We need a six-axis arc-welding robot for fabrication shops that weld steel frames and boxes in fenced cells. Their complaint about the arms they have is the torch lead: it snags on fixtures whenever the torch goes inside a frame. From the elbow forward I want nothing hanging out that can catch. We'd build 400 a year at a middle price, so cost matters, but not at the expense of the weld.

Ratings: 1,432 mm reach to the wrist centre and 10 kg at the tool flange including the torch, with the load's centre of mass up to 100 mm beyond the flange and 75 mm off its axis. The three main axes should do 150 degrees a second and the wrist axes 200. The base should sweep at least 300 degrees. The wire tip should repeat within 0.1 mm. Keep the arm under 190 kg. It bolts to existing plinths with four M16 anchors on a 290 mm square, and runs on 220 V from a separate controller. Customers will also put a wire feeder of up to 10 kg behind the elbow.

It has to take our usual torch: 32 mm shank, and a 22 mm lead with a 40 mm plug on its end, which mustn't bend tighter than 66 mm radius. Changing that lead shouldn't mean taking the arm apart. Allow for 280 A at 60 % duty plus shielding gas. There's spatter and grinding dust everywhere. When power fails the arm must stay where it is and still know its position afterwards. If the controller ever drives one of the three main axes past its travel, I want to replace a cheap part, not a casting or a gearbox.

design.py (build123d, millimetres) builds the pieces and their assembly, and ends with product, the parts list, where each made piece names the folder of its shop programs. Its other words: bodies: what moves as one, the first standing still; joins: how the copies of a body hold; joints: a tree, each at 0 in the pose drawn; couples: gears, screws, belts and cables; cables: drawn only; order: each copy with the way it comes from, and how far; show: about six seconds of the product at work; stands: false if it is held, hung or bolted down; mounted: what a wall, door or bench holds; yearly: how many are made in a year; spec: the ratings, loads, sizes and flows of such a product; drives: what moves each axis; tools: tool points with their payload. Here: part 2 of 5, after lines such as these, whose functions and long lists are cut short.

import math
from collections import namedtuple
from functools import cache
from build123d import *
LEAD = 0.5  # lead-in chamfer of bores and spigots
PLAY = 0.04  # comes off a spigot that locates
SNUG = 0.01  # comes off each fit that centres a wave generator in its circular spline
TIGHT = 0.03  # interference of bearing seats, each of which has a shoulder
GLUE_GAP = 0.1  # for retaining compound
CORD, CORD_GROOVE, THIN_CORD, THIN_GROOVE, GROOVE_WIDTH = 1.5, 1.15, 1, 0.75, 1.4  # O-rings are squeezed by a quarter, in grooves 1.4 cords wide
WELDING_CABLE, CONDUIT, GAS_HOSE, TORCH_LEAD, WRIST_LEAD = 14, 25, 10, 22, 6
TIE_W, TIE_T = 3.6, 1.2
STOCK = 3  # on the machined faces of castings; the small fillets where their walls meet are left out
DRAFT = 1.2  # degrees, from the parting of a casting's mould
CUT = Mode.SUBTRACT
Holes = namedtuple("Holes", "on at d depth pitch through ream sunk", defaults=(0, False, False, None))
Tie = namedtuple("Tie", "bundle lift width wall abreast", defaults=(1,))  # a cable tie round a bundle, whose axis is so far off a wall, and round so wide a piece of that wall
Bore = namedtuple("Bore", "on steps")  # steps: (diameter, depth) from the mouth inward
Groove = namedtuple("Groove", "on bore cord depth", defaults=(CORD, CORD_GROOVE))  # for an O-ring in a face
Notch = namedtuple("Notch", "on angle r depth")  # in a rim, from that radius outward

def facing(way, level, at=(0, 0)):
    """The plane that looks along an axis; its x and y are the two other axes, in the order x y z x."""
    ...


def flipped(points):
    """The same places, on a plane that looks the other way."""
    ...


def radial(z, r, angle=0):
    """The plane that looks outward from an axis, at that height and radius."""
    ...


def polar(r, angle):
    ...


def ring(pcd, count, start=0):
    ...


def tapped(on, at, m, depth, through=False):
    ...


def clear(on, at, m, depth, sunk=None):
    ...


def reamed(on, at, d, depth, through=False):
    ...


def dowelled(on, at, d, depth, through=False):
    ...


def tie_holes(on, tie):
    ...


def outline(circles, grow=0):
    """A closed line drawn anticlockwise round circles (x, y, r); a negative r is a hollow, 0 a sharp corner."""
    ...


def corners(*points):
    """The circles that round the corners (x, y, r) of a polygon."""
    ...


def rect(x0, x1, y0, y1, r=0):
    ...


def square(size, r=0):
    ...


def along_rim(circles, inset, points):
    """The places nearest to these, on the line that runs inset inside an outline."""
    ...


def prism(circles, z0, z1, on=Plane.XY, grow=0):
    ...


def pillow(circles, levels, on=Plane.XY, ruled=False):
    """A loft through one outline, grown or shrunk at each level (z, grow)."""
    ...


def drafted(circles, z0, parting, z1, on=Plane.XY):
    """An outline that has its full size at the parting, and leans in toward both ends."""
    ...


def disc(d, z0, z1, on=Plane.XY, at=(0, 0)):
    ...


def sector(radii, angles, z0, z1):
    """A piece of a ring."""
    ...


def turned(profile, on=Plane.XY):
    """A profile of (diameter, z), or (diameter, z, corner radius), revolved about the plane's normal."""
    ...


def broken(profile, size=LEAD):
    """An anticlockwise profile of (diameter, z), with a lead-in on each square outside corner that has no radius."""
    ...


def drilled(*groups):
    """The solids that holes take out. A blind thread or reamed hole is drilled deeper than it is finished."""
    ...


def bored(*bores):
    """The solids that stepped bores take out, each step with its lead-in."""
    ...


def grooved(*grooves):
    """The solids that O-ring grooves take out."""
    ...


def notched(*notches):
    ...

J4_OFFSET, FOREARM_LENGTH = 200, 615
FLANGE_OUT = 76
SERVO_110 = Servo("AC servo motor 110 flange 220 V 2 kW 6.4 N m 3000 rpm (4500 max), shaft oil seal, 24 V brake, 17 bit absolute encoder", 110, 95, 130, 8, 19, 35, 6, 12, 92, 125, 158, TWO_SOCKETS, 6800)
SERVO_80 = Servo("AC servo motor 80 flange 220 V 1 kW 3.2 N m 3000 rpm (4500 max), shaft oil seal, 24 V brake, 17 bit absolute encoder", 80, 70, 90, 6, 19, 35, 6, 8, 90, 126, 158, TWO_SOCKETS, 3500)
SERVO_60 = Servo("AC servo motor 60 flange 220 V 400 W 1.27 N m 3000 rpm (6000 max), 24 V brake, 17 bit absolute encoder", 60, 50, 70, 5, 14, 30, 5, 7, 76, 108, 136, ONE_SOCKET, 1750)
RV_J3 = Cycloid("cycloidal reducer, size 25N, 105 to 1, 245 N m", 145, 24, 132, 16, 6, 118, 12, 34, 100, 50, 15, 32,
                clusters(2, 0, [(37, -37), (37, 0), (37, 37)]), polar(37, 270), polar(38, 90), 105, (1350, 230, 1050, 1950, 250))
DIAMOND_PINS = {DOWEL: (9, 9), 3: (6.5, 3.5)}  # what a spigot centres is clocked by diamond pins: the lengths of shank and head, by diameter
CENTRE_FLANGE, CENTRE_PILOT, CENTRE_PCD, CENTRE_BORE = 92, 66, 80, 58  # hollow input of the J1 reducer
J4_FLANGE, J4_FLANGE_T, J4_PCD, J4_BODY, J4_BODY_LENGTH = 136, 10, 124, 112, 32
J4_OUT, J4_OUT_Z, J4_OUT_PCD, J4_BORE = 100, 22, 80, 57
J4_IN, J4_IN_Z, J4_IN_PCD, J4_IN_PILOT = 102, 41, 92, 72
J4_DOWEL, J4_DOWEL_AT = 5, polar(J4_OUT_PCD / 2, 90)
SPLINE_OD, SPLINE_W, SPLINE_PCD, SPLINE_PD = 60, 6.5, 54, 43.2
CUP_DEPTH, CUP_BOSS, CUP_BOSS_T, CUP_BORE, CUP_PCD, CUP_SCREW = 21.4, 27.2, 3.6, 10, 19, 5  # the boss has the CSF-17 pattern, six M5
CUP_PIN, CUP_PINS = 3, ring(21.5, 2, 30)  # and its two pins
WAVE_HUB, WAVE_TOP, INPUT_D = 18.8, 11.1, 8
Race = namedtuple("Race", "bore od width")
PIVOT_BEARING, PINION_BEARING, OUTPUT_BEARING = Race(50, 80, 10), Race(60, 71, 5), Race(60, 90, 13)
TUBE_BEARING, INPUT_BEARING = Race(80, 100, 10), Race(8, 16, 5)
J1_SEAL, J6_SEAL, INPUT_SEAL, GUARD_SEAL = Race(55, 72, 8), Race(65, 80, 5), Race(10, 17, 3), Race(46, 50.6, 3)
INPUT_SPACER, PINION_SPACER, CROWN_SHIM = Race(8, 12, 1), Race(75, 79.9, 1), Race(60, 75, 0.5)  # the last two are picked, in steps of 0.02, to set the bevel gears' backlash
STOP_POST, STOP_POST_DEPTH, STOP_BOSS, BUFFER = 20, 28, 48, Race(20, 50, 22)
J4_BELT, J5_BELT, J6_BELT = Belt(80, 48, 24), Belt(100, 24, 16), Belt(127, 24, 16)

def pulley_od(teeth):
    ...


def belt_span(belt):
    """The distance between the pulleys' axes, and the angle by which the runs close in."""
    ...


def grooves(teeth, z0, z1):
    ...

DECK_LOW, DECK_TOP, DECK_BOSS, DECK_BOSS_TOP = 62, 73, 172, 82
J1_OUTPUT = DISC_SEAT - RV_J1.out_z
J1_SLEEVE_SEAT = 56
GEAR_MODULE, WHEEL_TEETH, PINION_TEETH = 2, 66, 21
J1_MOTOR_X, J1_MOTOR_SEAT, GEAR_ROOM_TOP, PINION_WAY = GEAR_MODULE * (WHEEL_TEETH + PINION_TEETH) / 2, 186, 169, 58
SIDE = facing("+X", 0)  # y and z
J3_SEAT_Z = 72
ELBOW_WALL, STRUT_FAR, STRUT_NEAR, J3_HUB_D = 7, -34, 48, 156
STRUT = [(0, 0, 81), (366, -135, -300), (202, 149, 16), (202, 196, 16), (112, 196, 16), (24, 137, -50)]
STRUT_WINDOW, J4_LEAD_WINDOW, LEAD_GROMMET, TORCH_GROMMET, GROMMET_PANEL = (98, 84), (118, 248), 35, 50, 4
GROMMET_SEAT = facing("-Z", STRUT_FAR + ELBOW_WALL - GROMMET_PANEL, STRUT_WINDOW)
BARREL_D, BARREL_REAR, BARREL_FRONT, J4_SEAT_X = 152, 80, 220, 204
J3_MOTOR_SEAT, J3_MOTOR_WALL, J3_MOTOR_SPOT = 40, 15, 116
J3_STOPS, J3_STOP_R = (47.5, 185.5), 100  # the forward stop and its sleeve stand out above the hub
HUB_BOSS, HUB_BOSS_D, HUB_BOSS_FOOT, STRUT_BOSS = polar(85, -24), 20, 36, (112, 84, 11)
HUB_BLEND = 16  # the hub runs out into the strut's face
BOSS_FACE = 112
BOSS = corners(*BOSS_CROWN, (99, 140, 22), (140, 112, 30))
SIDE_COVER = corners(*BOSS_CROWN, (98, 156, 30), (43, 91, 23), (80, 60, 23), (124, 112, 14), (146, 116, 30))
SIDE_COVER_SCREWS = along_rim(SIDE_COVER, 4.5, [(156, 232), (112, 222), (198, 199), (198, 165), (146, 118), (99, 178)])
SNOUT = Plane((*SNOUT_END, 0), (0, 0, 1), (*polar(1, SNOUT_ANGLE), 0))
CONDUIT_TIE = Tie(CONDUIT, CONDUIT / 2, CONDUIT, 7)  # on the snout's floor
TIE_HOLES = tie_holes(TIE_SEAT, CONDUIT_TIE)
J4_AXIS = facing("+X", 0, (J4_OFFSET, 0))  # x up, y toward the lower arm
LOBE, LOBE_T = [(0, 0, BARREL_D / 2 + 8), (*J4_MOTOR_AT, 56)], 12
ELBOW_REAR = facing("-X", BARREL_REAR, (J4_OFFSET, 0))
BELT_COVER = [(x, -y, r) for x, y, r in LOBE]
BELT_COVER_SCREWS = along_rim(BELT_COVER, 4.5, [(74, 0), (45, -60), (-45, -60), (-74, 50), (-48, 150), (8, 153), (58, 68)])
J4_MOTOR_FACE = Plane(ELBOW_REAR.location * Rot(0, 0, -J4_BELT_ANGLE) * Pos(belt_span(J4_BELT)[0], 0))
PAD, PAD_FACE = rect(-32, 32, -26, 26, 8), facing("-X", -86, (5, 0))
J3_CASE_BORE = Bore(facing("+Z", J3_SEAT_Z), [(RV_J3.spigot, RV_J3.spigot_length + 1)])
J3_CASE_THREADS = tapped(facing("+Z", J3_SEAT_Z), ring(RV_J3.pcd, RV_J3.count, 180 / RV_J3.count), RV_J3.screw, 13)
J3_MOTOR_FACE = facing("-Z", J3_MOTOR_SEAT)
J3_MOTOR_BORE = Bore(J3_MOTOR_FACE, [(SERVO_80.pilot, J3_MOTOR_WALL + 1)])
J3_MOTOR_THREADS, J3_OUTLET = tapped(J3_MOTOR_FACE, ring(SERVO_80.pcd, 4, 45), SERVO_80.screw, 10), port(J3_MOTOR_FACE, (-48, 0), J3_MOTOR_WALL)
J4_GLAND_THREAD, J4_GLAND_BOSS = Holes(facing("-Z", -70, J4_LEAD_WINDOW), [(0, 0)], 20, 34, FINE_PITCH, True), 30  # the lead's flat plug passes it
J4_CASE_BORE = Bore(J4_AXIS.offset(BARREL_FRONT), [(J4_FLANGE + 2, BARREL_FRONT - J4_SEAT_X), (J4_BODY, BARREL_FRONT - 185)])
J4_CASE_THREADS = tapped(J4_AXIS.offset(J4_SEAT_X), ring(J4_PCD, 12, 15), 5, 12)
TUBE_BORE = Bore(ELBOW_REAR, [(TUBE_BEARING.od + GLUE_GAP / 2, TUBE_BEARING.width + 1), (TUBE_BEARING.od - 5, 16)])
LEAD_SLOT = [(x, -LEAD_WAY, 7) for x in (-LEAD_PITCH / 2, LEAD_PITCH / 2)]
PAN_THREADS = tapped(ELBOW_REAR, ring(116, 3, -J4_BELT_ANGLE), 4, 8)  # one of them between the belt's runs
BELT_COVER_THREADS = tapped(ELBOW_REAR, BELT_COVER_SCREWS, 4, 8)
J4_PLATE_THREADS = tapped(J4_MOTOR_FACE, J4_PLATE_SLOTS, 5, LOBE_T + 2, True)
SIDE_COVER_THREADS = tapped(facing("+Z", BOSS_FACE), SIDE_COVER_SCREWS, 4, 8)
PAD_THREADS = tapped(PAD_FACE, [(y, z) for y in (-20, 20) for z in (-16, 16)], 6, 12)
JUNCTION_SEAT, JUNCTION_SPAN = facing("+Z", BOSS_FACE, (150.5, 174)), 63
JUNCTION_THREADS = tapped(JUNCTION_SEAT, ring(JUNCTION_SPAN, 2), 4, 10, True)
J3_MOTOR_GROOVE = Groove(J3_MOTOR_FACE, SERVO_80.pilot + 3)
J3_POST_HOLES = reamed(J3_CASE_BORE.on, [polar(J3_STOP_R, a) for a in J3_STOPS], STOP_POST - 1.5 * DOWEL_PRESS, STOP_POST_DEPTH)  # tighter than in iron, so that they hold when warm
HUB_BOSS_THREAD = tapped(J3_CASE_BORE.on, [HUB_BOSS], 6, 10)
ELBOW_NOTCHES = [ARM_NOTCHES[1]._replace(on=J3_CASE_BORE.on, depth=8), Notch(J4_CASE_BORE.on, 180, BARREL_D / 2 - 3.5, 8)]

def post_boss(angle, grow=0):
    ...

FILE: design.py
@cache
def elbow_body():
    lobe_face = BARREL_REAR + LOBE_T
    with BuildPart() as elbow:
        for reach in (STRUT_NEAR, STRUT_FAR):
            extrude(Face(outline(STRUT)), abs(reach), (0, 0, reach), taper=DRAFT)
        fillet([e for f in elbow.faces().filter_by(Plane.XY) for e in f.edges()], 10)
        add(turned([(0, 30), (J3_HUB_D + 2, 30), (J3_HUB_D, J3_SEAT_Z + STOCK), (0, J3_SEAT_Z + STOCK)]))
        blend = turned([(0, STRUT_NEAR - 1), (J3_HUB_D + 4 * HUB_BLEND, STRUT_NEAR - 1), (J3_HUB_D - 2, STRUT_NEAR + HUB_BLEND), (0, STRUT_NEAR + HUB_BLEND)])
        add(blend & pillow(STRUT, [(STRUT_NEAR - 2, -10), (STRUT_NEAR + HUB_BLEND + 2, -20)], ruled=True))
        add(turned([(0, BARREL_REAR), (BARREL_D, BARREL_REAR), (BARREL_D, BARREL_FRONT + STOCK), (0, BARREL_FRONT + STOCK)], J4_AXIS))
        add(prism(LOBE, BARREL_REAR - STOCK, lobe_face + 5, J4_AXIS) & prism(corners((0, -168, 0), (lobe_face, -168, 0), (lobe_face + 3.5, 0, 0), (lobe_face, 168, 0), (0, 168, 0)), -400, 0, Plane.XZ))
        add(pillow(BOSS, [(30, 9), (BOSS_FACE - 6, 0.5)]))
        add(drafted(SIDE_COVER, BOSS_FACE - CONDUIT_TIE.wall, BOSS_FACE - CONDUIT_TIE.wall, BOSS_FACE + STOCK) - prism(square(300), 0, 100, SNOUT))
        add(prism(PAD, -30, STOCK, PAD_FACE))
        add([drafted(post_boss(angle), -STOP_POST_DEPTH - 9, -STOP_POST_DEPTH - 9, STOCK, J3_POST_HOLES.on) for angle in J3_STOPS])
        add(drafted([(*HUB_BOSS, HUB_BOSS_D / 2 + 1)], HUB_BOSS_FOOT, HUB_BOSS_FOOT, J3_SEAT_Z + STOCK))
        add([pillow([STRUT_BOSS], [(STRUT_NEAR - 2, 2), (STRUT_NEAR + 10, -1)]), drafted([(0, 0, J4_GLAND_BOSS / 2 + 0.5)], -36, -36, STOCK, J4_GLAND_THREAD.on)])
    return elbow.part


@cache
def elbow_casting():
    with BuildPart() as elbow:
        add(elbow_body())
        # one cored room from the J3 motor's well, up the strut, into barrel and side boss
        floor, inner = J3_MOTOR_SEAT + J3_MOTOR_WALL, BARREL_D - 2 * ELBOW_WALL
        add(turned([(0, 90), (RV_J3.spigot - 2 * STOCK, 90), (RV_J3.spigot - 8, floor, 2), (SERVO_80.pilot - 2 * STOCK, floor), (SERVO_80.pilot - 2 * STOCK, 0),
                    (126, 0), (128, -50), (0, -50)]), mode=CUT)
        add(turned([(0, 60), (TUBE_BEARING.od - 10, 60), (TUBE_BEARING.od - 10, 94), (inner, 94, 3), (inner, 187, 3), (J4_BODY - 2 * STOCK, 187),
                    (J4_BODY - 2 * STOCK, J4_SEAT_X + STOCK), (J4_FLANGE - 4, J4_SEAT_X + STOCK), (J4_FLANGE - 4, 240), (0, 240)], J4_AXIS), mode=CUT)
        add(prism(BOSS, BOSS_FACE - 20, BOSS_FACE + 10, grow=-12), mode=CUT)
        walls = [disc(BARREL_D + 12, 186, 240, J4_AXIS), disc(2 * LOBE[0][2] + 18, 60, 96, J4_AXIS), prism(rect(-30, 30, -24, 24, 6), -18, 0, PAD_FACE),
                 disc(J3_MOTOR_SPOT - 2, -J3_MOTOR_WALL, STOCK, J3_MOTOR_FACE), disc(STOP_BOSS - 2, -STOP_POST_DEPTH - 9, 0, J3_POST_HOLES.on, J3_POST_HOLES.at[0])]
        add(prism(STRUT, STRUT_FAR + ELBOW_WALL, STRUT_NEAR - ELBOW_WALL, grow=-ELBOW_WALL - 1) - walls, mode=CUT)
        add(pillow(BOSS, [(32, 1), (BOSS_FACE - 15, -8)]) - walls, mode=CUT)
        add([prism([(x, y, 6), (x * 1.35, y, 7)], -JUNCTION_THREADS.depth, STOCK, JUNCTION_SEAT) for x, y in JUNCTION_THREADS.at])
        add(turned([(0, -10), (LEAD_GROMMET, -10), (LEAD_GROMMET, 0), (46, 0), (48, 6), (0, 6)], GROMMET_SEAT), mode=CUT)
        add(prism(square(SERVO_60.size + 3, 6), -20, 10, J4_MOTOR_FACE), mode=CUT)
    return elbow.part


def make_elbow_housing():
    with BuildPart() as elbow:
        add(elbow_casting())
        add([disc(J3_HUB_D + 4, J3_SEAT_Z, J3_SEAT_Z + 5), disc(J3_MOTOR_SPOT, 0, 5, J3_MOTOR_FACE), disc(BARREL_D + 10, 0, 5, J4_CASE_BORE.on),
             prism(BELT_COVER, 0, 12, ELBOW_REAR, 2), prism(SIDE_COVER, BOSS_FACE, BOSS_FACE + 5, grow=2), prism(PAD, 0, 5, PAD_FACE, 1),
             disc(J4_GLAND_BOSS + 2, 0, 5, J4_GLAND_THREAD.on), prism(LEAD_SLOT, -17, 1, ELBOW_REAR)], mode=CUT)
        add([disc(HUB_BOSS_D + 2, 0, 5, J3_CASE_BORE.on, HUB_BOSS), *(prism(post_boss(angle, 1), 0, 5, J3_POST_HOLES.on) for angle in J3_STOPS)], mode=CUT)
        add(bored(J3_CASE_BORE, J4_CASE_BORE, TUBE_BORE, J3_MOTOR_BORE), mode=CUT)
        add(drilled(J3_CASE_THREADS, J3_MOTOR_THREADS, J3_OUTLET, J4_CASE_THREADS, J4_GLAND_THREAD, BELT_COVER_THREADS, PAN_THREADS, J4_PLATE_THREADS, SIDE_COVER_THREADS,
                    TIE_HOLES, PAD_THREADS, JUNCTION_THREADS, J3_POST_HOLES, HUB_BOSS_THREAD), mode=CUT)
        add([*grooved(J3_MOTOR_GROOVE), *notched(*ELBOW_NOTCHES)], mode=CUT)
    return elbow.part


# ---------------------------------------------------------------- covers: cast shells with the rim on z = 0

COVER_WALL, COVER_STOCK, COVER_SEAT, COVER_NOTCH = GROMMET_PANEL, 2, 5.5, 10
SIDE_COVER_DOME = [(0, 0), (13, -1.5), (25, -6), (34, -12), (39, -19)]
BELT_COVER_DOME = [(0, 0), (16, -1), (32, -2.5), (42, -5), (48, -10)]
FOREARM_COVER_DOME = [(0, 0), (9, -1.5), (18, -6), (24, -14), (27, -25)]
COVER_SNOUT = Plane(SNOUT.origin, z_dir=SNOUT.z_dir + Vector(0, 0, 0.04))


def cover_outside(circles, dome):
    return pillow(circles, [(-COVER_STOCK, 0.15), *dome[1:]])


def cover_casting(circles, dome, screws):
    """A dome of even wall, with a boss behind each screw."""
    high = dome[-1][0]
    inside = [(z * (high - COVER_WALL) / high, grow * 0.9 - COVER_WALL) for z, grow in dome[1:]]
    boss = turned([(0, -5), (2 * COVER_WALL + COVER_NOTCH, -5), (2 * COVER_WALL + COVER_NOTCH - 3, high), (0, high)])
    with BuildPart() as cover:
        add(cover_outside(circles, dome))
        add(pillow(circles, [(-COVER_STOCK - 1, 0.25 - COVER_WALL), *inside]) - [Pos(at) * boss for at in screws], mode=CUT)
    return cover.part


def cover_holes(dome, screws):
    return clear(facing("+Z", dome[-1][0]), screws, 4, dome[-1][0], (COVER_NOTCH, dome[-1][0] - COVER_SEAT))


def finished_cover(casting, holes):
    with BuildPart() as cover:
        add(casting)
        split(bisect_by=Plane.XY)
        add(drilled(*holes), mode=CUT)
    return cover.part


SIDE_COVER_HOLES = cover_holes(SIDE_COVER_DOME, SIDE_COVER_SCREWS)
BELT_COVER_HOLES = cover_holes(BELT_COVER_DOME, BELT_COVER_SCREWS)
GROMMET_HOLE = Holes(BELT_COVER_HOLES.on, [(0, 0)], TORCH_GROMMET, COVER_WALL, through=True)


@cache
def elbow_cover_casting():
    with BuildPart() as cover:
        add(cover_casting(SIDE_COVER, SIDE_COVER_DOME, SIDE_COVER_SCREWS))
        split(bisect_by=COVER_SNOUT, keep=Keep.BOTTOM)
    return cover.part


def make_elbow_cover():
    return finished_cover(elbow_cover_casting(), [SIDE_COVER_HOLES])


@cache
def belt_cover_casting():
    return cover_casting(BELT_COVER, BELT_COVER_DOME, BELT_COVER_SCREWS)


def make_belt_cover():
    return finished_cover(belt_cover_casting(), [BELT_COVER_HOLES, GROMMET_HOLE])


# ---------------------------------------------------------------- forearm: drawn from the wrist centre

BEAM_END_R, BEAM_FACE, FORK_HALF, CHANNEL_HALF, BRIDGE_END = 48, 70, 56.5, 47, -105  # the fork is left as cast, 2.5 clear of the wrist's bearings
BEAM = [(0, 0, BEAM_END_R), *corners((0, 48, 0), (-250, 88, 330), (-383, 70, 42), (-383, -48, 30), (-330, -44, 40), (-250, 2, 140), (0, -48, 0))[1:-1]]
BEAM_CUT = rect(-385, 60, -90, 110)  # the covers' seats end at the root's ring
ROOT_FACE = BARREL_FRONT + 2 - FOREARM_LENGTH
ROOT_OUTPUT, ROOT_BACK = J4_SEAT_X + J4_OUT_Z - FOREARM_LENGTH, -377
ROOT_ROWS = [(ROOT_FACE - STOCK, -75, 75, 75, 74), (-368, -73, 73, 69, 63), (-315, -50, 70, 63, 42), (-235, 4, 66, 58, 24)]  # x; low, high, half width; radius
CHANNEL = corners((-372, -120, 0), (-90, -120, 0), (-90, 55, 0), (-250, 81, 320), (-372, 64, 20))
J4_SLEEVE_D, J4_COLLAR, J4_COLLAR_T, J4_COLLAR_SEAT = 55, 71, 6, 5.5  # the sleeve is piloted in the root, and screwed to it by its collar
TRAY_FLOOR, PLATE_SEAT, TRUNNION_SEAT = 59, 57, 66
PIVOT_SHIM = 0.5  # under each trunnion's flange, picked to centre the wrist and to preload its bearings by 0.03
TRUNNION_BODY, TRUNNION_FLANGE, TRUNNION_PCD = 65, 78, 71
FOREARM_SCREWS = along_rim(BEAM, 4.5, [(44, 0), (-35, -34), (-124, -20), (-232, -2), (-323, -30), (-380, 15), (-300, 78), (-195, 76), (-105, 62), (-24, 48)])
WRIST_PLATE, WRIST_PLATE_SLOTS = rect(-38, 38, -35, 26, 6), [(x, y) for x in (-31, 31) for y in (-19, 19)]  # a key reaches them past the belt
WRIST_WINDOW = rect(-23, 23, -32, 22, 5)
NEAR, FAR = Location(), Rot(0, 180, 0)  # the J5 side and the J6 side; z points outward on each
J5_BELT_ANGLE, J6_BELT_ANGLE = 168, 9
J5_MOTOR_FACE = Plane(NEAR * Pos(*polar(belt_span(J5_BELT)[0], J5_BELT_ANGLE), PLATE_SEAT) * Rot(0, 0, J5_BELT_ANGLE - 180))
J6_MOTOR_FACE = Plane(FAR * Pos(*polar(belt_span(J6_BELT)[0], J6_BELT_ANGLE), PLATE_SEAT) * Rot(0, 0, J6_BELT_ANGLE))
BEAM_FACES = [Plane(side * Pos(0, 0, BEAM_FACE)) for side in (NEAR, FAR)]
FAR_SCREWS = [(-x, y) for x, y in FOREARM_SCREWS]

ROOT_BORE = Bore(facing("-X", ROOT_FACE), [(J4_OUT, ROOT_OUTPUT - ROOT_FACE), (J4_COLLAR + 0.5, ROOT_BACK - J4_COLLAR_SEAT - ROOT_FACE), (J4_SLEEVE_D, ROOT_BACK - ROOT_FACE + STOCK + 1)])
COLLAR_HOLES = clear(facing("-X", ROOT_BACK - J4_COLLAR_SEAT), ring(64, 4), 3, J4_COLLAR_SEAT)
ROOT_HOLES = clear(facing("-X", ROOT_OUTPUT), ring(J4_OUT_PCD, 8, 22.5), 5, ROOT_BACK - ROOT_OUTPUT)
ROOT_SEAT, ROOT_SEAT_D = facing("-X", ROOT_BACK), 90  # the heads of both rings of screws bear on a face that is cut through the bore
ROOT_DOWEL = dowelled(facing("-X", ROOT_OUTPUT), flipped([J4_DOWEL_AT]), J4_DOWEL, 6)
TRUNNION_BORES = [Bore(on, [(TRUNNION_FLANGE + 0.5, BEAM_FACE - TRUNNION_SEAT + PIVOT_SHIM), (TRUNNION_BODY, BEAM_FACE - FORK_HALF + STOCK + 1)]) for on in BEAM_FACES]
TRUNNION_THREADS = [tapped(on.offset(TRUNNION_SEAT - PIVOT_SHIM - BEAM_FACE), ring(TRUNNION_PCD, 8, 22.5), 3, TRUNNION_SEAT - PIVOT_SHIM - FORK_HALF, True) for on in BEAM_FACES]
FOREARM_NOTCHES = [ELBOW_NOTCHES[1]._replace(on=ROOT_BORE.on), Notch(BEAM_FACES[0], 30, BEAM_END_R - 2.5, BEAM_FACE - FORK_HALF + 1)]
FOREARM_THREADS = [tapped(on, at, 4, 8) for on, at in zip(BEAM_FACES, (FOREARM_SCREWS, FAR_SCREWS))]
PLATE_THREADS = [tapped(on, WRIST_PLATE_SLOTS, 4, PLATE_SEAT - CHANNEL_HALF, True) for on in (J5_MOTOR_FACE, J6_MOTOR_FACE)]
LEAD_TIE = Tie(WRIST_LEAD, WRIST_LEAD / 2, WRIST_LEAD, TRAY_FLOOR - CHANNEL_HALF)  # one to each wall of the channel
LEAD_SEATS = [facing(way, z, (-328, 0)).rotated((0, 0, 90)) for way, z in (("-Z", CHANNEL_HALF), ("+Z", -CHANNEL_HALF))]
LEAD_TIE_HOLES = [tie_holes(on, LEAD_TIE) for on in LEAD_SEATS]
FORK = corners((BRIDGE_END, -FORK_HALF, 12), (80, -FORK_HALF, 0), (80, FORK_HALF, 0), (BRIDGE_END, FORK_HALF, 12))  # x, z
LEAD_OPENING = corners((-165, -28, 26), (BRIDGE_END + 5, -40, 0), (BRIDGE_END + 5, 40, 0), (-165, 28, 26))  # in the bridge: the torch lead bows up through it when J5 is far down


@cache
def forearm_body():
    with BuildPart() as forearm:
        add(pillow(BEAM, [(-BEAM_FACE - STOCK, 0), (0, 2), (BEAM_FACE + STOCK, 0)], ruled=True))
        add(Solid.make_loft([SIDE.offset(x) * outline(rect(low, high, -half, half, r)) for x, low, high, half, r in ROOT_ROWS]))
        for side in (1, -1):  # a tray under each cover
            levels = [(side * TRAY_FLOOR, -10.5), (side * (BEAM_FACE + 10), -9.5)]
            add(pillow(BEAM, levels) & pillow(rect(-420, BRIDGE_END - 2, -120, 140, 12), levels), mode=CUT)
    return forearm.part


@cache
def forearm_casting():
    with BuildPart() as forearm:
        add(forearm_body())
        plan = prism(corners((-372, -CHANNEL_HALF, 40), (0, -CHANNEL_HALF, 0), (0, CHANNEL_HALF, 0), (-372, CHANNEL_HALF, 40)), -150, 150, Plane.XZ)
        add(plan & prism(CHANNEL, -60, 60), mode=CUT)
        add([disc(2 * CHANNEL_HALF - 2, ROOT_BACK + STOCK, -320, SIDE), prism(FORK, -150, 150, Plane.XZ), prism(LEAD_OPENING, -150, 0, Plane.XZ)], mode=CUT)
        add(disc(J4_SLEEVE_D - 2 * STOCK, ROOT_FACE - 10, -370, SIDE), mode=CUT)
        add(disc(TRUNNION_BODY - 2 * STOCK, -90, 90), mode=CUT)
        add([prism(WRIST_WINDOW, -16, 5, on) for on in (J5_MOTOR_FACE, J6_MOTOR_FACE)], mode=CUT)
    return forearm.part


def make_forearm():
    with BuildPart() as forearm:
        add(forearm_casting())
        add([prism(square(900), 0, 10, on) & prism(BEAM_CUT, -90, 90) for on in BEAM_FACES], mode=CUT)
        split(bisect_by=ROOT_BORE.on, keep=Keep.BOTTOM)
        add([prism(WRIST_PLATE, 0, 20, on, 1.5) for on in (J5_MOTOR_FACE, J6_MOTOR_FACE)], mode=CUT)
        add(bored(ROOT_BORE, *TRUNNION_BORES), mode=CUT)
        add(disc(ROOT_SEAT_D, -STOCK - 1, 0, ROOT_SEAT), mode=CUT)
        add(drilled(ROOT_HOLES, ROOT_DOWEL, COLLAR_HOLES, *TRUNNION_THREADS, *FOREARM_THREADS, *PLATE_THREADS, *LEAD_TIE_HOLES), mode=CUT)
        add(notched(*FOREARM_NOTCHES), mode=CUT)
    return forearm.part


NEAR_COVER_HOLES, FAR_COVER_HOLES = (cover_holes(FOREARM_COVER_DOME, at) for at in (FOREARM_SCREWS, FAR_SCREWS))


@cache
def forearm_cover_casting():
    return cover_casting(BEAM, FOREARM_COVER_DOME, FOREARM_SCREWS)


@cache
def make_j5_belt_cover():
    return finished_cover(forearm_cover_casting(), [NEAR_COVER_HOLES])


def make_j6_belt_cover():
    with BuildPart() as cover:
        add(mirror(make_j5_belt_cover(), Plane.YZ, mode=Mode.PRIVATE))
    return cover.part


# ---------------------------------------------------------------- wrist housing: x along J6, z along J5

EAR_R, EAR_INNER, EAR_FACE = 46, 22.5, 53
PIVOT_SEAT, CUP_FACE, PINION_FLOOR = 44, 36, 25.5
WRIST_BODY, WRIST_END, TORCH_WAY = 44, 66, 47
WRIST_FACE = WRIST_END - 2  # the output bearing stands out of it, and pilots the retainer
WRIST_PARTING = WRIST_BODY + 2
EAR = [(0, 0, EAR_R), (WRIST_PARTING, 7 - EAR_R, 8), (WRIST_PARTING, EAR_R - 7, 8)]
PINION_RACE = PIVOT_SEAT - 1 - PINION_BEARING.width  # the bevel pinion runs in a carrier behind the J6 side's pivot bearing
LUGS = [(x, y) for x, y in ((45, 39), (-45, 39), (-45, -39), (45, -39))]
WRIST_PLAN = [(*LUGS[0], 8), (0, 0, 52), (*LUGS[1], 8), (-4, 0, 52), (*LUGS[2], 8), (0, 0, 52), (*LUGS[3], 8), (4, 0, 52)]  # y, z
CROWN_ROOM, CROWN_ROOM_TOP, EAR_CORE = 70, 26, 70
EAR_FACES = [Plane(side * Pos(0, 0, EAR_FACE)) for side in (NEAR, FAR)]

EAR_BORES = [Bore(on, [(PIVOT_BEARING.od - TIGHT, EAR_FACE - seat), (PINION_SPACER.bore, EAR_FACE - floor)])
             for on, seat, floor in zip(EAR_FACES, (PIVOT_SEAT, PINION_RACE - PINION_SPACER.width), (CUP_FACE, PINION_FLOOR))]
OUTPUT_SEAT = WRIST_END - OUTPUT_BEARING.width
OUTPUT_BORE = Bore(SIDE.offset(WRIST_FACE), [(OUTPUT_BEARING.od, WRIST_FACE - OUTPUT_SEAT), (OUTPUT_BEARING.od - 9, WRIST_FACE - OUTPUT_SEAT + 2), (CROWN_ROOM, WRIST_FACE - CROWN_ROOM_TOP),
                                             (TORCH_WAY + GLUE_GAP / 2, WRIST_FACE - CROWN_ROOM_TOP + 6)])
CUP_THREADS = tapped(facing("+Z", CUP_FACE), ring(CUP_PCD, 6), CUP_SCREW, CUP_FACE - EAR_INNER + 1, True)
CUP_DOWELS = dowelled(CUP_THREADS.on, CUP_PINS, CUP_PIN, DIAMOND_PINS[CUP_PIN][0])
# One reamed hole runs through both ears: it pilots the J5 flexspline, and is the datum of the second ear's seat and of the J6 bore. A cap shuts it on the J6 side
CUP_PILOT, DATUM_PLUG = reamed(facing("+Z", CUP_FACE), [(0, 0)], CUP_BORE, CUP_FACE + PINION_FLOOR + 2, True), Race(8, CUP_BORE + 0.05, 3)
RETAINER_THREADS = tapped(OUTPUT_BORE.on, LUGS, 5, 10)
RETAINER_GROOVE = Groove(OUTPUT_BORE.on, OUTPUT_BEARING.od + 4)
WRIST_PORTS = [*(tapped(radial(z, EAR_R, angle), [(0, 0)], 5, 9, True) for z, angle in ((40, 150), (40, 230), (-31, 95))),  # grease in and out: of the J5 reducer, and of the J6 reducer and gears
               tapped(Plane(SIDE.location * radial(32.5, 42.5).location * Rot(12, 0, 0)), [(0, 0)], 5, 9, True)]  # square to the cone behind the flange
WRIST_NOTCH = Notch(EAR_FACES[0], FOREARM_NOTCHES[1].angle + 90, EAR_R - 2.5, 8)  # J5 is mastered with the torch square to the forearm


@cache
def wrist_casting():
    with BuildPart() as wrist:
        for side in (1, -1):
            add(pillow(EAR, [(side * (EAR_INNER - 2.5), -3), (side * (EAR_INNER + 3), 0), (side * (EAR_FACE + 2), -0.5)], ruled=True))
        add(prism(corners((-EAR_R, -EAR_INNER, 0), (WRIST_PARTING, 2 - EAR_INNER, 0), (WRIST_PARTING, EAR_INNER - 2, 0), (-EAR_R, EAR_INNER, 0)), -60, 60, Plane.XZ), mode=CUT)
        add(pillow(WRIST_PLAN, [(WRIST_BODY - 4, -4), (WRIST_PARTING, 0.3), (WRIST_FACE + 2, -0.1)], SIDE, True))
        add(turned([(0, CROWN_ROOM_TOP - 5), (CROWN_ROOM + 10, CROWN_ROOM_TOP - 5, 8), (CROWN_ROOM + 20, WRIST_BODY), (0, WRIST_BODY)], SIDE))
        # cored
        add(turned([(0, 10), (TORCH_WAY - 5, 10), (TORCH_WAY - 5, CROWN_ROOM_TOP + 2), (CROWN_ROOM - 5, CROWN_ROOM_TOP + 2), (CROWN_ROOM - 5, 55), (OUTPUT_BEARING.od - 5, 55),
                    (OUTPUT_BEARING.od - 5, 80), (0, 80)], SIDE), mode=CUT)
        add([disc(EAR_CORE, floor + 2 - EAR_FACE, 10, on) for on, floor in zip(EAR_FACES, (CUP_FACE, PINION_FLOOR))], mode=CUT)
    return wrist.part


def make_wrist_housing():
    with BuildPart() as wrist:
        add(wrist_casting())
        for on in (*EAR_FACES, OUTPUT_BORE.on):
            split(bisect_by=on, keep=Keep.BOTTOM)
        add(bored(*EAR_BORES), mode=CUT)
        add(bored(OUTPUT_BORE), mode=CUT)
        add([*drilled(CUP_THREADS, CUP_DOWELS, CUP_PILOT, RETAINER_THREADS, *WRIST_PORTS), *grooved(RETAINER_GROOVE), *notched(WRIST_NOTCH)], mode=CUT)
    return wrist.part


# ---------------------------------------------------------------- gears

PRESSURE_ANGLE, BACKLASH, BEVEL_BACKLASH = 20, 0.08, 0.02  # off each gear


def gap_flank(module, teeth, rise, backlash):
    """The point of an involute flank that lies so far outside the pitch circle; the gap is centred on +x."""
    r, pressure = module * teeth / 2 + rise, math.radians(PRESSURE_ANGLE)
    roll = math.acos(min(1, module * teeth / 2 * math.cos(pressure) / r))
    half = (math.pi / 2 + backlash / module) / teeth + math.tan(roll) - roll - math.tan(pressure) + pressure
    return Vector(r * math.cos(half), r * math.sin(half))


def tooth_gap(module, teeth, addendum, dedendum, backlash):
    left = [gap_flank(module, teeth, addendum * k, backlash) for k in (-1, -0.5, 0, 0.6, 1.2)]
    right = [Vector(p.X, -p.Y) for p in left]
    arcs = [(right[0], Vector(module * teeth / 2 - dedendum, 0), left[0]), left[:3], left[2:], right[:3], right[2:]]
    return Wire([*(Edge.make_three_point_arc(*arc) for arc in arcs), Edge.make_line(left[-1], right[-1])])


def spur_gaps(teeth, z0, z1):
    gap = Solid.extrude(Pos(0, 0, z0) * Face(tooth_gap(GEAR_MODULE, teeth, GEAR_MODULE, 1.25 * GEAR_MODULE, BACKLASH)), (0, 0, z1 - z0))
    return [Rot(0, 0, 360 * k / teeth) * gap for k in range(teeth)]


def key_top(motor):
    """How far from the shaft's axis the key stands, or the flat lies."""
    return motor.shaft / 2 + (motor.key / 2 - 0.5)


def keyway(motor, z0, z1):
    return prism(rect(0, key_top(motor) + 0.3, -motor.key / 2, motor.key / 2), z0, z1)


WHEEL_LOW, WHEEL_W = 152, 14
WHEEL_TIP, PINION_TIP = (GEAR_MODULE * (teeth + 2) for teeth in (WHEEL_TEETH, PINION_TEETH))
J1_WHEEL = broken([(CENTRE_PILOT, 0), (WHEEL_TIP, 0), (WHEEL_TIP, WHEEL_W), (CENTRE_PILOT, WHEEL_W)])
WHEEL_HOLES = clear(facing("+Z", WHEEL_W), ring(CENTRE_PCD, 6), 5, WHEEL_W, (10, 5.5))
PINION_HUB, PINION_BACK, PINION_FROM = 34, 7, 18  # from the motor's flange
J1_PINION = broken([(SERVO_110.shaft, PINION_BACK), (PINION_HUB, PINION_BACK), (PINION_HUB, PINION_FROM), (PINION_TIP, PINION_FROM),
                    (PINION_TIP, SERVO_110.reach), (SERVO_110.shaft, SERVO_110.reach)])
PINION_THREAD = tapped(radial((PINION_BACK + PINION_FROM) / 2, PINION_HUB / 2), [(0, 0)], 5, 6, True)


def make_j1_wheel():
    with BuildPart() as wheel:
        add(turned(J1_WHEEL))
        add(spur_gaps(WHEEL_TEETH, -1, WHEEL_W + 1), mode=CUT)
        add(drilled(WHEEL_HOLES), mode=CUT)
    return wheel.part


def make_j1_pinion():
    with BuildPart() as pinion:
        add(turned(J1_PINION))
        add(spur_gaps(PINION_TEETH, PINION_FROM - 1, SERVO_110.reach + 1), mode=CUT)
        add(keyway(SERVO_110, 0, SERVO_110.reach + 1), mode=CUT)
        add(drilled(PINION_THREAD), mode=CUT)
    return pinion.part


# Straight bevel gears with stub teeth, drawn from the cones' apex at the wrist centre. Both run in the wrist housing, so they are meshed on the bench.
# The shop can neither lap nor grind bevel flanks, so they are of steel that is sold at 450 HB, and the flanks are finished last, on the ground journal. No quench follows
# They are shimmed to 0.02 to 0.04 of backlash, 0.06 at the wire tip at most. The flanks bear 550 MPa at rated torque and 910 at the peak.
BEVEL_MODULE, BEVEL_TEETH, CROWN_TEETH, BEVEL_FACE = 2.5, 28, 26, 7.5
BEVEL_ADDENDUM, BEVEL_DEDENDUM = 0.8 * BEVEL_MODULE, 1.15 * BEVEL_MODULE
CONE_LENGTH = BEVEL_MODULE / 2 * math.hypot(BEVEL_TEETH, CROWN_TEETH)
SMALL_END = 1 - BEVEL_FACE / CONE_LENGTH

GAP_ENDS = (0.74, 1.14)  # the gaps run out of the blank, at these shares of the cone's length


def cone_angle(teeth):
    return math.asin(BEVEL_MODULE * teeth / 2 / CONE_LENGTH)


def cone_point(teeth, rise, scale=1):
    """Diameter and height of a point of the back cone, or of a smaller one."""
    s, c = math.sin(cone_angle(teeth)), math.cos(cone_angle(teeth))
    return round(2 * scale * (CONE_LENGTH * s + rise * c), 2), round(scale * (CONE_LENGTH * c - rise * s), 2)


def back_cone(teeth):
    """The plane in which a bevel gear's gap looks like a spur gear's, and that gear's teeth."""
    s, c = math.sin(cone_angle(teeth)), math.cos(cone_angle(teeth))
    return Plane((0, 0, CONE_LENGTH / c), (c, 0, -s), (s, 0, c)), teeth / c


def bevel_gaps(teeth):
    on, virtual = back_cone(teeth)
    section = on * tooth_gap(BEVEL_MODULE, virtual, BEVEL_ADDENDUM, BEVEL_DEDENDUM, BEVEL_BACKLASH)
    gap = Solid.make_loft([section.transform_geometry(Matrix([[k, 0, 0, 0], [0, k, 0, 0], [0, 0, k, 0]])) for k in GAP_ENDS], True)
    return [Rot(0, 0, 360 * k / teeth) * gap for k in range(teeth)]


def bevel_rim(teeth, outside):
    """The cone of the teeth's tips, from the small end to the blank's outside."""
    return [cone_point(teeth, BEVEL_ADDENDUM, SMALL_END), (outside, cone_point(teeth, BEVEL_ADDENDUM, outside / cone_point(teeth, BEVEL_ADDENDUM)[0])[1])]


SKIRT_D, SKIRT_END, CROWN_COLLAR = 72, PINION_RACE + PINION_BEARING.width, 68
PINION_SEAT, PINION_SHOULDER, CUP_ROOM = PINION_BEARING.bore + TIGHT / 2, 63.5, 46
PINION_RIM, CROWN_RIM = bevel_rim(BEVEL_TEETH, SKIRT_D), bevel_rim(CROWN_TEETH, CROWN_COLLAR)
BEVEL_PINION = [(CUP_BORE, PINION_RIM[0][1]), *PINION_RIM, (SKIRT_D, PINION_RACE - 3), (PINION_SHOULDER, PINION_RACE - 0.5), (PINION_SHOULDER, PINION_RACE), (PINION_SEAT, PINION_RACE),
                (PINION_SEAT, SKIRT_END - LEAD), (PINION_BEARING.bore - 2 * LEAD, SKIRT_END), (CUP_ROOM + 2 * LEAD, SKIRT_END), (CUP_ROOM, SKIRT_END - LEAD), (CUP_ROOM, CUP_FACE),
                (CUP_BORE + 2 * LEAD, CUP_FACE), (CUP_BORE, CUP_FACE - LEAD)]
CARRIER_D, CARRIER_BORE, CARRIER_LIP = PIVOT_BEARING.od - TIGHT - PLAY / 2, PINION_BEARING.od + TIGHT, 68  # the thin outer ring is bonded, since a press would pinch its rollers
PINION_CARRIER = broken([(CARRIER_BORE, PINION_RACE), (CARRIER_D, PINION_RACE), (CARRIER_D, PIVOT_SEAT), (CARRIER_LIP, PIVOT_SEAT), (CARRIER_LIP, SKIRT_END), (CARRIER_BORE, SKIRT_END)], 0.3)
BEVEL_THREADS = CUP_THREADS._replace(depth=CUP_FACE - PINION_RIM[0][1], through=True)
CROWN_END, FLANGE_PCD, GUARD_SEAL_AT = 63, 54, 38
CROWN_SEAT, CROWN_BORE = OUTPUT_SEAT - CROWN_SHIM.width, GUARD_SEAL.bore + 0.4
CROWN_SHAFT = [(CROWN_BORE, CROWN_RIM[0][1]), *CROWN_RIM, (CROWN_COLLAR, CROWN_SEAT), (OUTPUT_BEARING.bore, CROWN_SEAT),
               (OUTPUT_BEARING.bore, CROWN_END - LEAD), (OUTPUT_BEARING.bore - 2 * LEAD, CROWN_END), (CROWN_BORE + 2 * LEAD, CROWN_END), (CROWN_BORE, CROWN_END - LEAD)]
CROWN_THREADS = tapped(facing("+Z", CROWN_END), ring(FLANGE_PCD, 6, 30), 3, 8)


def make_bevel_pinion():
    with BuildPart() as pinion:
        add(turned(BEVEL_PINION))
        add(bevel_gaps(BEVEL_TEETH), mode=CUT)
        add(drilled(BEVEL_THREADS), mode=CUT)
    return pinion.part


def make_pinion_carrier():
    with BuildPart() as carrier:
        add(turned(PINION_CARRIER))
    return carrier.part


def make_crown_shaft():
    with BuildPart() as shaft:
        add(turned(CROWN_SHAFT))
        add(disc(GUARD_SEAL.od, GUARD_SEAL_AT, GUARD_SEAL_AT + GUARD_SEAL.width), mode=CUT)
        add(bevel_gaps(CROWN_TEETH), mode=CUT)
        add(drilled(CROWN_THREADS), mode=CUT)
    return shaft.part


# ---------------------------------------------------------------- sleeves and the J4 drive tube

SLEEVE_BORE, SLEEVE_COLLAR = 50, 60
J1_SLEEVE = broken([(SLEEVE_BORE, DECK_LOW, 2), (J1_SLEEVE_SEAT - GLUE_GAP / 2, DECK_LOW), (J1_SLEEVE_SEAT - GLUE_GAP / 2, J1_OUTPUT), (SLEEVE_COLLAR, J1_OUTPUT),
                    (SLEEVE_COLLAR, J1_OUTPUT + 3), (J1_SEAL.bore, J1_OUTPUT + 3), (J1_SEAL.bore, J1_MOTOR_SEAT), (SLEEVE_BORE, J1_MOTOR_SEAT, 1.5)], 0.8)
# The J5 and J6 leads aren't twisted by J4. Edge to edge in a flat sleeve, 840 of them lie like a clock spring in a pan over the belt: tied to the pan's wall and to the end of
# the J4 sleeve, the coil winds and unwinds by 205 degrees each way, and bends no tighter than five diameters. Heights are from the elbow's rear face, angles about J4.
COIL_Z, COIL_FROM, COIL_ANGLE, PAN_BORE, PAN_WALL, PAN_FLOOR, PAN_TOP, PAN_LEG = 31, 325, 1020, 134, 2.5, 20, 42, 12
COIL_TIE = Tie(WRIST_LEAD, WRIST_LEAD / 2, 2 * WRIST_LEAD, PAN_WALL + 0.2, 2)
COIL_SEATS = [Plane(radial(COIL_Z, r, angle).location * Rot(turn, 0, 90)) for r, angle, turn in ((PAN_BORE / 2, COIL_FROM, 180), (J4_SLEEVE_D / 2, COIL_FROM + COIL_ANGLE, 0))]
PAN_HOLES = clear(facing("+Z", PAN_FLOOR + PAN_WALL), PAN_THREADS.at, 4, PAN_FLOOR + PAN_WALL, (8, PAN_FLOOR + PAN_WALL - 5))
PAN_WINDOW = (54, PAN_BORE / 2), (250, 308)  # over the elbow's slot: radii and angles
SLEEVE_SHIFT = FOREARM_LENGTH + ROOT_BACK - BARREL_REAR  # from the sleeve's front end to the elbow's rear face
J4_SLEEVE_LENGTH, J4_COLLAR_END = SLEEVE_SHIFT + COIL_Z + WRIST_LEAD, J4_COLLAR_SEAT + J4_COLLAR_T
SLEEVE_TIE_HOLE = clear(radial(J4_SLEEVE_LENGTH - COIL_TIE.width - TIE_T / 2, J4_SLEEVE_D / 2, COIL_FROM + COIL_ANGLE), [(0, 0)], 4, PAN_WALL + 0.5)
GATE_ANGLE, GATE_DEPTH, GATE_R = COIL_FROM + COIL_ANGLE + 62, 13, 19  # past their tie the leads turn in through a gate in the sleeve's end
GATE = corners(*((*tuple(Vector(u, v).rotate(Axis.Z, GATE_ANGLE))[:2], 0) for u, v, _ in rect(GATE_R, GATE_R + 16, -30, 30)))
J4_SLEEVE = broken([(SLEEVE_BORE, 0, 1.5), (J4_SLEEVE_D - PLAY, 0), (J4_SLEEVE_D - PLAY, J4_COLLAR_SEAT), (J4_COLLAR, J4_COLLAR_SEAT), (J4_COLLAR, J4_COLLAR_END), (J4_SLEEVE_D - PLAY, J4_COLLAR_END),
                    (J4_SLEEVE_D - PLAY, J4_SLEEVE_LENGTH), (SLEEVE_BORE, J4_SLEEVE_LENGTH, 1.5)])
COLLAR_THREADS = tapped(facing("-Z", J4_COLLAR_SEAT), COLLAR_HOLES.at, 3, J4_COLLAR_T, True)
GUARD_BORE, GUARD_COLLAR, GUARD_MOUTH, GUARD_END = 44, 50, CROWN_ROOM_TOP - 5, GUARD_SEAL_AT + 7
GEAR_GUARD = [(GUARD_BORE, GUARD_MOUTH, 1), (TORCH_WAY - 0.6, GUARD_MOUTH), (TORCH_WAY, GUARD_MOUTH + 0.3), (TORCH_WAY, CROWN_ROOM_TOP), (GUARD_COLLAR, CROWN_ROOM_TOP), (GUARD_COLLAR, CROWN_ROOM_TOP + 1),
              (GUARD_SEAL.bore, CROWN_ROOM_TOP + 1), (GUARD_SEAL.bore, GUARD_END - 1.5), (GUARD_SEAL.bore - 0.8, GUARD_END), (GUARD_BORE + 0.6, GUARD_END), (GUARD_BORE, GUARD_END - 0.5)]
TUBE_FLANGE_T, TUBE_D, TUBE_PULLEY_END, TUBE_GROOVES = 6, 84, 101, 13  # from the reducer's input flange
TUBE_SHOULDER = J4_SEAT_X - J4_IN_Z - BARREL_REAR - TUBE_BEARING.width
TUBE_SEAT_END = TUBE_SHOULDER + TUBE_BEARING.width + 1
DRIVE_TUBE = broken([(J4_IN_PILOT, 0), (J4_IN, 0), (J4_IN, TUBE_FLANGE_T), (TUBE_D, TUBE_FLANGE_T), (TUBE_D, TUBE_SHOULDER), (TUBE_BEARING.bore + TIGHT / 2, TUBE_SHOULDER),
                     (TUBE_BEARING.bore + TIGHT / 2, TUBE_SEAT_END), (pulley_od(J4_BELT.driven), TUBE_SEAT_END), (pulley_od(J4_BELT.driven), TUBE_PULLEY_END),
                     (J4_BORE, TUBE_PULLEY_END), (J4_BORE, TUBE_SHOULDER), (J4_IN_PILOT, TUBE_SHOULDER - 8)])
TUBE_HOLES = clear(facing("-Z", 0), ring(J4_IN_PCD, 6), 4, TUBE_FLANGE_T)


def make_j1_sleeve():
    with BuildPart() as sleeve:
        add(turned(J1_SLEEVE))
    return sleeve.part


def make_j4_sleeve():
    with BuildPart() as sleeve:
        add(turned(J4_SLEEVE))
        add([prism(GATE, J4_SLEEVE_LENGTH - GATE_DEPTH, J4_SLEEVE_LENGTH + 1), *drilled(COLLAR_THREADS)], mode=CUT)
        add(drilled(SLEEVE_TIE_HOLE), mode=CUT)
    return sleeve.part


def make_coil_pan():
    """Its floor also keeps the leads off the belt and the drive tube; the belt cover is its lid."""
    floor, outside = PAN_FLOOR + PAN_WALL, PAN_BORE + 2 * PAN_WALL
    with BuildPart() as pan:
        add(turned([(J4_SLEEVE_D + 3, PAN_FLOOR), (outside, PAN_FLOOR, 1), (outside, PAN_TOP, 1), (PAN_BORE, PAN_TOP, 1), (PAN_BORE, floor), (J4_SLEEVE_D + 3, floor, 1)]))
        add([disc(PAN_LEG, 0, PAN_FLOOR, at=at) for at in PAN_HOLES.at])
        add(sector(*PAN_WINDOW, PAN_FLOOR - 1, floor + 1), mode=CUT)
        add(drilled(PAN_HOLES, tie_holes(COIL_SEATS[0], COIL_TIE)), mode=CUT)
    return pan.part


def make_gear_guard():
    """With the seal that runs on it in the crown shaft's bore, it shuts the bevel gears' grease off from the torch lead and from spatter."""
    with BuildPart() as guard:
        add(turned(GEAR_GUARD))
    return guard.part


def make_drive_tube():
    with BuildPart() as tube:
        add(turned(DRIVE_TUBE))
        add(grooves(J4_BELT.driven, TUBE_PULLEY_END - TUBE_GROOVES, TUBE_PULLEY_END + 1), mode=CUT)
        add(drilled(TUBE_HOLES), mode=CUT)
    return tube.part


# ---------------------------------------------------------------- the two wrist drives: z from the wrist centre

SPLINE_SEAT = CUP_FACE + CUP_DEPTH
PIVOT_END, TRUNNION_TOP, TRUNNION_BORE = PIVOT_SEAT + PIVOT_BEARING.width, TRUNNION_SEAT + 3, 45
PIVOT_D = PIVOT_BEARING.bore - 0.02  # ground to g6: it slides into the inner ring with retaining compound, so no pressing force passes the balls
SPLINE_RING = 46  # an O-ring of that bore seals each face of the circular spline
RING_RECESS = SPLINE_RING + 2.4 * THIN_CORD
TRUNNION = broken([(TRUNNION_BORE, PIVOT_SEAT), (PIVOT_D, PIVOT_SEAT), (PIVOT_D, PIVOT_END), (59, PIVOT_END), (59, PIVOT_END + 1),
                   (TRUNNION_BODY - PLAY, PIVOT_END + 1), (TRUNNION_BODY - PLAY, TRUNNION_SEAT), (TRUNNION_FLANGE, TRUNNION_SEAT), (TRUNNION_FLANGE, TRUNNION_TOP),
                   (SPLINE_OD, TRUNNION_TOP), (SPLINE_OD, SPLINE_SEAT), (RING_RECESS, SPLINE_SEAT), (RING_RECESS, SPLINE_SEAT - THIN_GROOVE), (TRUNNION_BORE, SPLINE_SEAT - THIN_GROOVE)])
TRUNNION_HOLES = clear(facing("+Z", TRUNNION_TOP), TRUNNION_THREADS[0].at, 3, TRUNNION_TOP - TRUNNION_SEAT)
JACKING_THREADS = tapped(TRUNNION_HOLES.on, ring(TRUNNION_PCD, 2), 3, TRUNNION_HOLES.depth, True)  # draw the trunnion out of its bearing
SPLINE_THREADS = tapped(facing("+Z", SPLINE_SEAT), ring(SPLINE_PCD, 12), 3, SPLINE_SEAT - PIVOT_END, True)

WASHER_LOW, WASHER_TOP = CUP_FACE + CUP_BOSS_T, CUP_FACE + CUP_BOSS_T + 2
CUP_WASHER = broken([(0, CUP_FACE - 4), (CUP_BORE - PLAY, CUP_FACE - 4), (CUP_BORE - PLAY, WASHER_LOW), (27, WASHER_LOW), (27, WASHER_TOP), (0, WASHER_TOP)])
WASHER_HOLES = clear(facing("+Z", WASHER_TOP), CUP_THREADS.at, CUP_SCREW, WASHER_TOP - WASHER_LOW)

CAP_LOW, CAP_FLANGE_TOP, CAP_BOSS = SPLINE_SEAT + SPLINE_W, SPLINE_SEAT + SPLINE_W + 2.5, 24
COLLAR_LOW, COLLAR_D = SPLINE_SEAT + WAVE_TOP, INPUT_SEAL.bore
SEAL_LOW, SEAL_TOP = COLLAR_LOW + 0.5, COLLAR_LOW + 0.5 + INPUT_SEAL.width
INPUT_SEAT = SEAL_TOP + 0.5
# A lip of the cap stands between the outer rings, and a spacer as wide between the inner rings: they hold the shaft both ways against the wave generator's thrust
CAP_LIP, CAP_LIP_BORE, INPUT_SPAN = INPUT_SEAT + INPUT_BEARING.width, 14, INPUT_BEARING.width + INPUT_SPACER.width
OUTER_SEAT, CAP_TOP = INPUT_SEAT + INPUT_SPAN, CAP_LIP + INPUT_SPAN
# Spline, cap and wave generator each have SNUG of play, and the bearings none: the generator is 0.015 off centre at most, and its Oldham hub takes 0.035.
CAP_PILOT, CAP_BORE = SPLINE_OD - SNUG, INPUT_BEARING.od - SNUG
INPUT_CAP = broken([(21, CAP_LOW), (CAP_PILOT, CAP_LOW), (CAP_PILOT, CAP_FLANGE_TOP), (28, CAP_FLANGE_TOP), (28, SEAL_LOW + 2), (CAP_BOSS, SEAL_LOW + 2),
                    (CAP_BOSS, CAP_TOP), (CAP_BORE, CAP_TOP), (CAP_BORE, OUTER_SEAT), (CAP_LIP_BORE, OUTER_SEAT), (CAP_LIP_BORE, CAP_LIP), (CAP_BORE, CAP_LIP),
                    (CAP_BORE, INPUT_SEAT), (INPUT_SEAL.od, SEAL_TOP), (INPUT_SEAL.od, SEAL_LOW), (21, SEAL_LOW)], 0.3)
CAP_GROOVE = Groove(facing("-Z", CAP_LOW), SPLINE_RING, THIN_CORD, THIN_GROOVE)
CAP_HOLES = clear(facing("+Z", CAP_FLANGE_TOP), SPLINE_THREADS.at, 3, CAP_FLANGE_TOP - CAP_LOW)

# The pulley and both inner rings are pressed on the ground shaft, and an end screw clamps them to its collar with 3 kN: the pulley's face holds 6 N m of rocking,
# against the belt's 1. A flat in its bore drives.
BELT_Z, PULLEY_W, PULLEY_FLOOR, PULLEY_END, PULLEY_HUB = 77.5, 11, CAP_TOP + INPUT_SPACER.width, 88.5, 31
PULLEY_LOW, PULLEY_TOP, END_WASHER = BELT_Z - PULLEY_W / 2, BELT_Z + PULLEY_W / 2, Race(4.2, 12, 1)
INPUT_JOURNAL, WAVE_JOURNAL, PULLEY_BORE, SHAFT_END = INPUT_D + SNUG / 2, INPUT_D - SNUG, INPUT_D - SNUG, PULLEY_END - 0.3
WAVE_SCREW_Z, FLAT_R, FLAT_W = SPLINE_SEAT + 8.8, INPUT_D / 2 - 0.5, 4
WRIST_PULLEY = broken([(CAP_BOSS + 2, PULLEY_LOW), (pulley_od(J5_BELT.driven), PULLEY_LOW), (pulley_od(J5_BELT.driven), PULLEY_TOP), (PULLEY_HUB, PULLEY_TOP),
                       (PULLEY_HUB, PULLEY_END), (2 * FLAT_R, PULLEY_END), (2 * FLAT_R, PULLEY_FLOOR), (CAP_BOSS + 2, PULLEY_FLOOR)], 0.3)
INPUT_SHAFT = broken([(0, SPLINE_SEAT), (WAVE_JOURNAL, SPLINE_SEAT), (WAVE_JOURNAL, COLLAR_LOW), (COLLAR_D, COLLAR_LOW), (COLLAR_D, INPUT_SEAT),
                      (INPUT_JOURNAL, INPUT_SEAT), (INPUT_JOURNAL, SHAFT_END), (0, SHAFT_END)], 0.3)
SHAFT_FLATS = [(radial(WAVE_SCREW_Z, FLAT_R), FLAT_W), (radial(PULLEY_FLOOR + 2, FLAT_R), 6)]  # with their lengths
END_THREAD = tapped(facing("+Z", SHAFT_END), [(0, 0)], 4, 10)
PULLEY_SECTION = (Face(outline([(0, 0, PULLEY_BORE / 2)])) & Face(outline(rect(-INPUT_D, FLAT_R, -INPUT_D, INPUT_D)))).face()  # as it is broached


@cache
def make_trunnion():
    with BuildPart() as trunnion:
        add(turned(TRUNNION))
        add(drilled(TRUNNION_HOLES, JACKING_THREADS, SPLINE_THREADS), mode=CUT)
    return trunnion.part


@cache
def make_cup_washer():
    with BuildPart() as washer:
        add(turned(CUP_WASHER))
        add(drilled(WASHER_HOLES), mode=CUT)
    return washer.part


@cache
def make_input_cap():
    with BuildPart() as cap:
        add(turned(INPUT_CAP))
        add([*drilled(CAP_HOLES), *grooved(CAP_GROOVE)], mode=CUT)
    return cap.part


@cache
def make_input_shaft():
    with BuildPart() as shaft:
        add(turned(INPUT_SHAFT))
        add([*(prism(window((0, 0), (2 * INPUT_D, length), 0), 0, 2, on) for on, length in SHAFT_FLATS), *drilled(END_THREAD)], mode=CUT)
    return shaft.part


@cache
def make_wrist_pulley():
    with BuildPart() as pulley:
        add(turned(WRIST_PULLEY))
        add(grooves(J5_BELT.driven, PULLEY_LOW - 1, PULLEY_TOP + 1), mode=CUT)
        add(Solid.extrude(Pos(0, 0, PULLEY_LOW) * PULLEY_SECTION, (0, 0, PULLEY_END)), mode=CUT)
    return pulley.part


# ---------------------------------------------------------------- tool flange and torch holder: z along J6

FLANGE_PILOT = 45  # the tool locates in the bore, is clocked by a dowel and held by M4 screws
RETAINER_T, RETAINER_RING, RETAINER_TOP = 8, 88, 9.5  # it is screwed down flat on the housing
RETAINER_SHIM = Race(80, 89.9, 0.5)  # picked, so that the seated retainer nips the bearing's split outer ring by 0.02 to 0.04
FLANGE_FOOT = CROWN_END + 0.5  # stays off the crown shaft, so that the screws clamp the bearing's inner ring
TOOL_FLANGE = broken([(FLANGE_PILOT, FLANGE_FOOT), (OUTPUT_BEARING.bore - PLAY, FLANGE_FOOT), (OUTPUT_BEARING.bore - PLAY, WRIST_END), (J6_SEAL.bore, WRIST_END),
                      (J6_SEAL.bore, FLANGE_OUT), (FLANGE_PILOT, FLANGE_OUT)])
FLANGE_HOLES = clear(facing("+Z", FLANGE_OUT), CROWN_THREADS.at, 3, FLANGE_OUT - FLANGE_FOOT, (6, 3.5))
TOOL_THREADS = tapped(facing("+Z", FLANGE_OUT), ring(FLANGE_PCD, 6), 4, FLANGE_OUT - FLANGE_FOOT, True)
TOOL_DOWEL = dowelled(TOOL_THREADS.on, [polar(FLANGE_PCD / 2, 15)], 4, 5)
RETAINER_BORE = Bore(facing("+Z", RETAINER_TOP), [(J6_SEAL.od, J6_SEAL.width), (J6_SEAL.od - 2, RETAINER_TOP + 1)])
RETAINER_HOLES = clear(facing("+Z", RETAINER_T), LUGS, RETAINER_THREADS.d, RETAINER_T)
RETAINER_PILOT = Bore(facing("-Z", 0), [(OUTPUT_BEARING.od + PLAY / 2, WRIST_END + RETAINER_SHIM.width - WRIST_FACE)])
FLANGE_NOTCH, RETAINER_NOTCH = Notch(TOOL_THREADS.on, -15, J6_SEAL.bore / 2 - 2, 3), Notch(RETAINER_BORE.on, -15, J6_SEAL.od / 2 + 2, 3)

HOLDER_D, HOLDER_RING_END, HOLDER_SPIGOT = 68, 88, 3
BLOCK_FROM, BLOCK_END, BLOCK_HALF, TORCH_SHANK, SLIT = 145, 172, 20, 32, 2
BLOCK = rect(-33, 29, -BLOCK_HALF, BLOCK_HALF, 8)
HOLDER_WINDOW = rect(HOLDER_RING_END, BLOCK_FROM, -22, 60, 7)  # z, x
HOLDER_BORES = [Bore(facing("-Z", FLANGE_OUT - HOLDER_SPIGOT), [(36, HOLDER_RING_END - FLANGE_OUT + HOLDER_SPIGOT + 2)]), Bore(facing("+Z", BLOCK_END), [(TORCH_SHANK, BLOCK_END - BLOCK_FROM + 2)])]
HOLDER_HOLES = clear(facing("-Z", FLANGE_OUT), [at for at in TOOL_THREADS.at if abs(at[1]) > 1], 4, HOLDER_RING_END - FLANGE_OUT)
HOLDER_DOWEL = reamed(HOLDER_HOLES.on, flipped(TOOL_DOWEL.at), 4, 6)
TORCH_KEY, TORCH_KEY_OUT, KEYWAY_DEPTH = 4, 19.5, 9  # the pin on the torch's shank lets it go in one way only
TORCH_KEYWAY = [(-x, 0, TORCH_KEY / 2) for x in (TORCH_KEY_OUT, TORCH_SHANK / 2 - 3)]
PINCH = facing("+Y", BLOCK_HALF, ((BLOCK_FROM + BLOCK_END) / 2, 21))
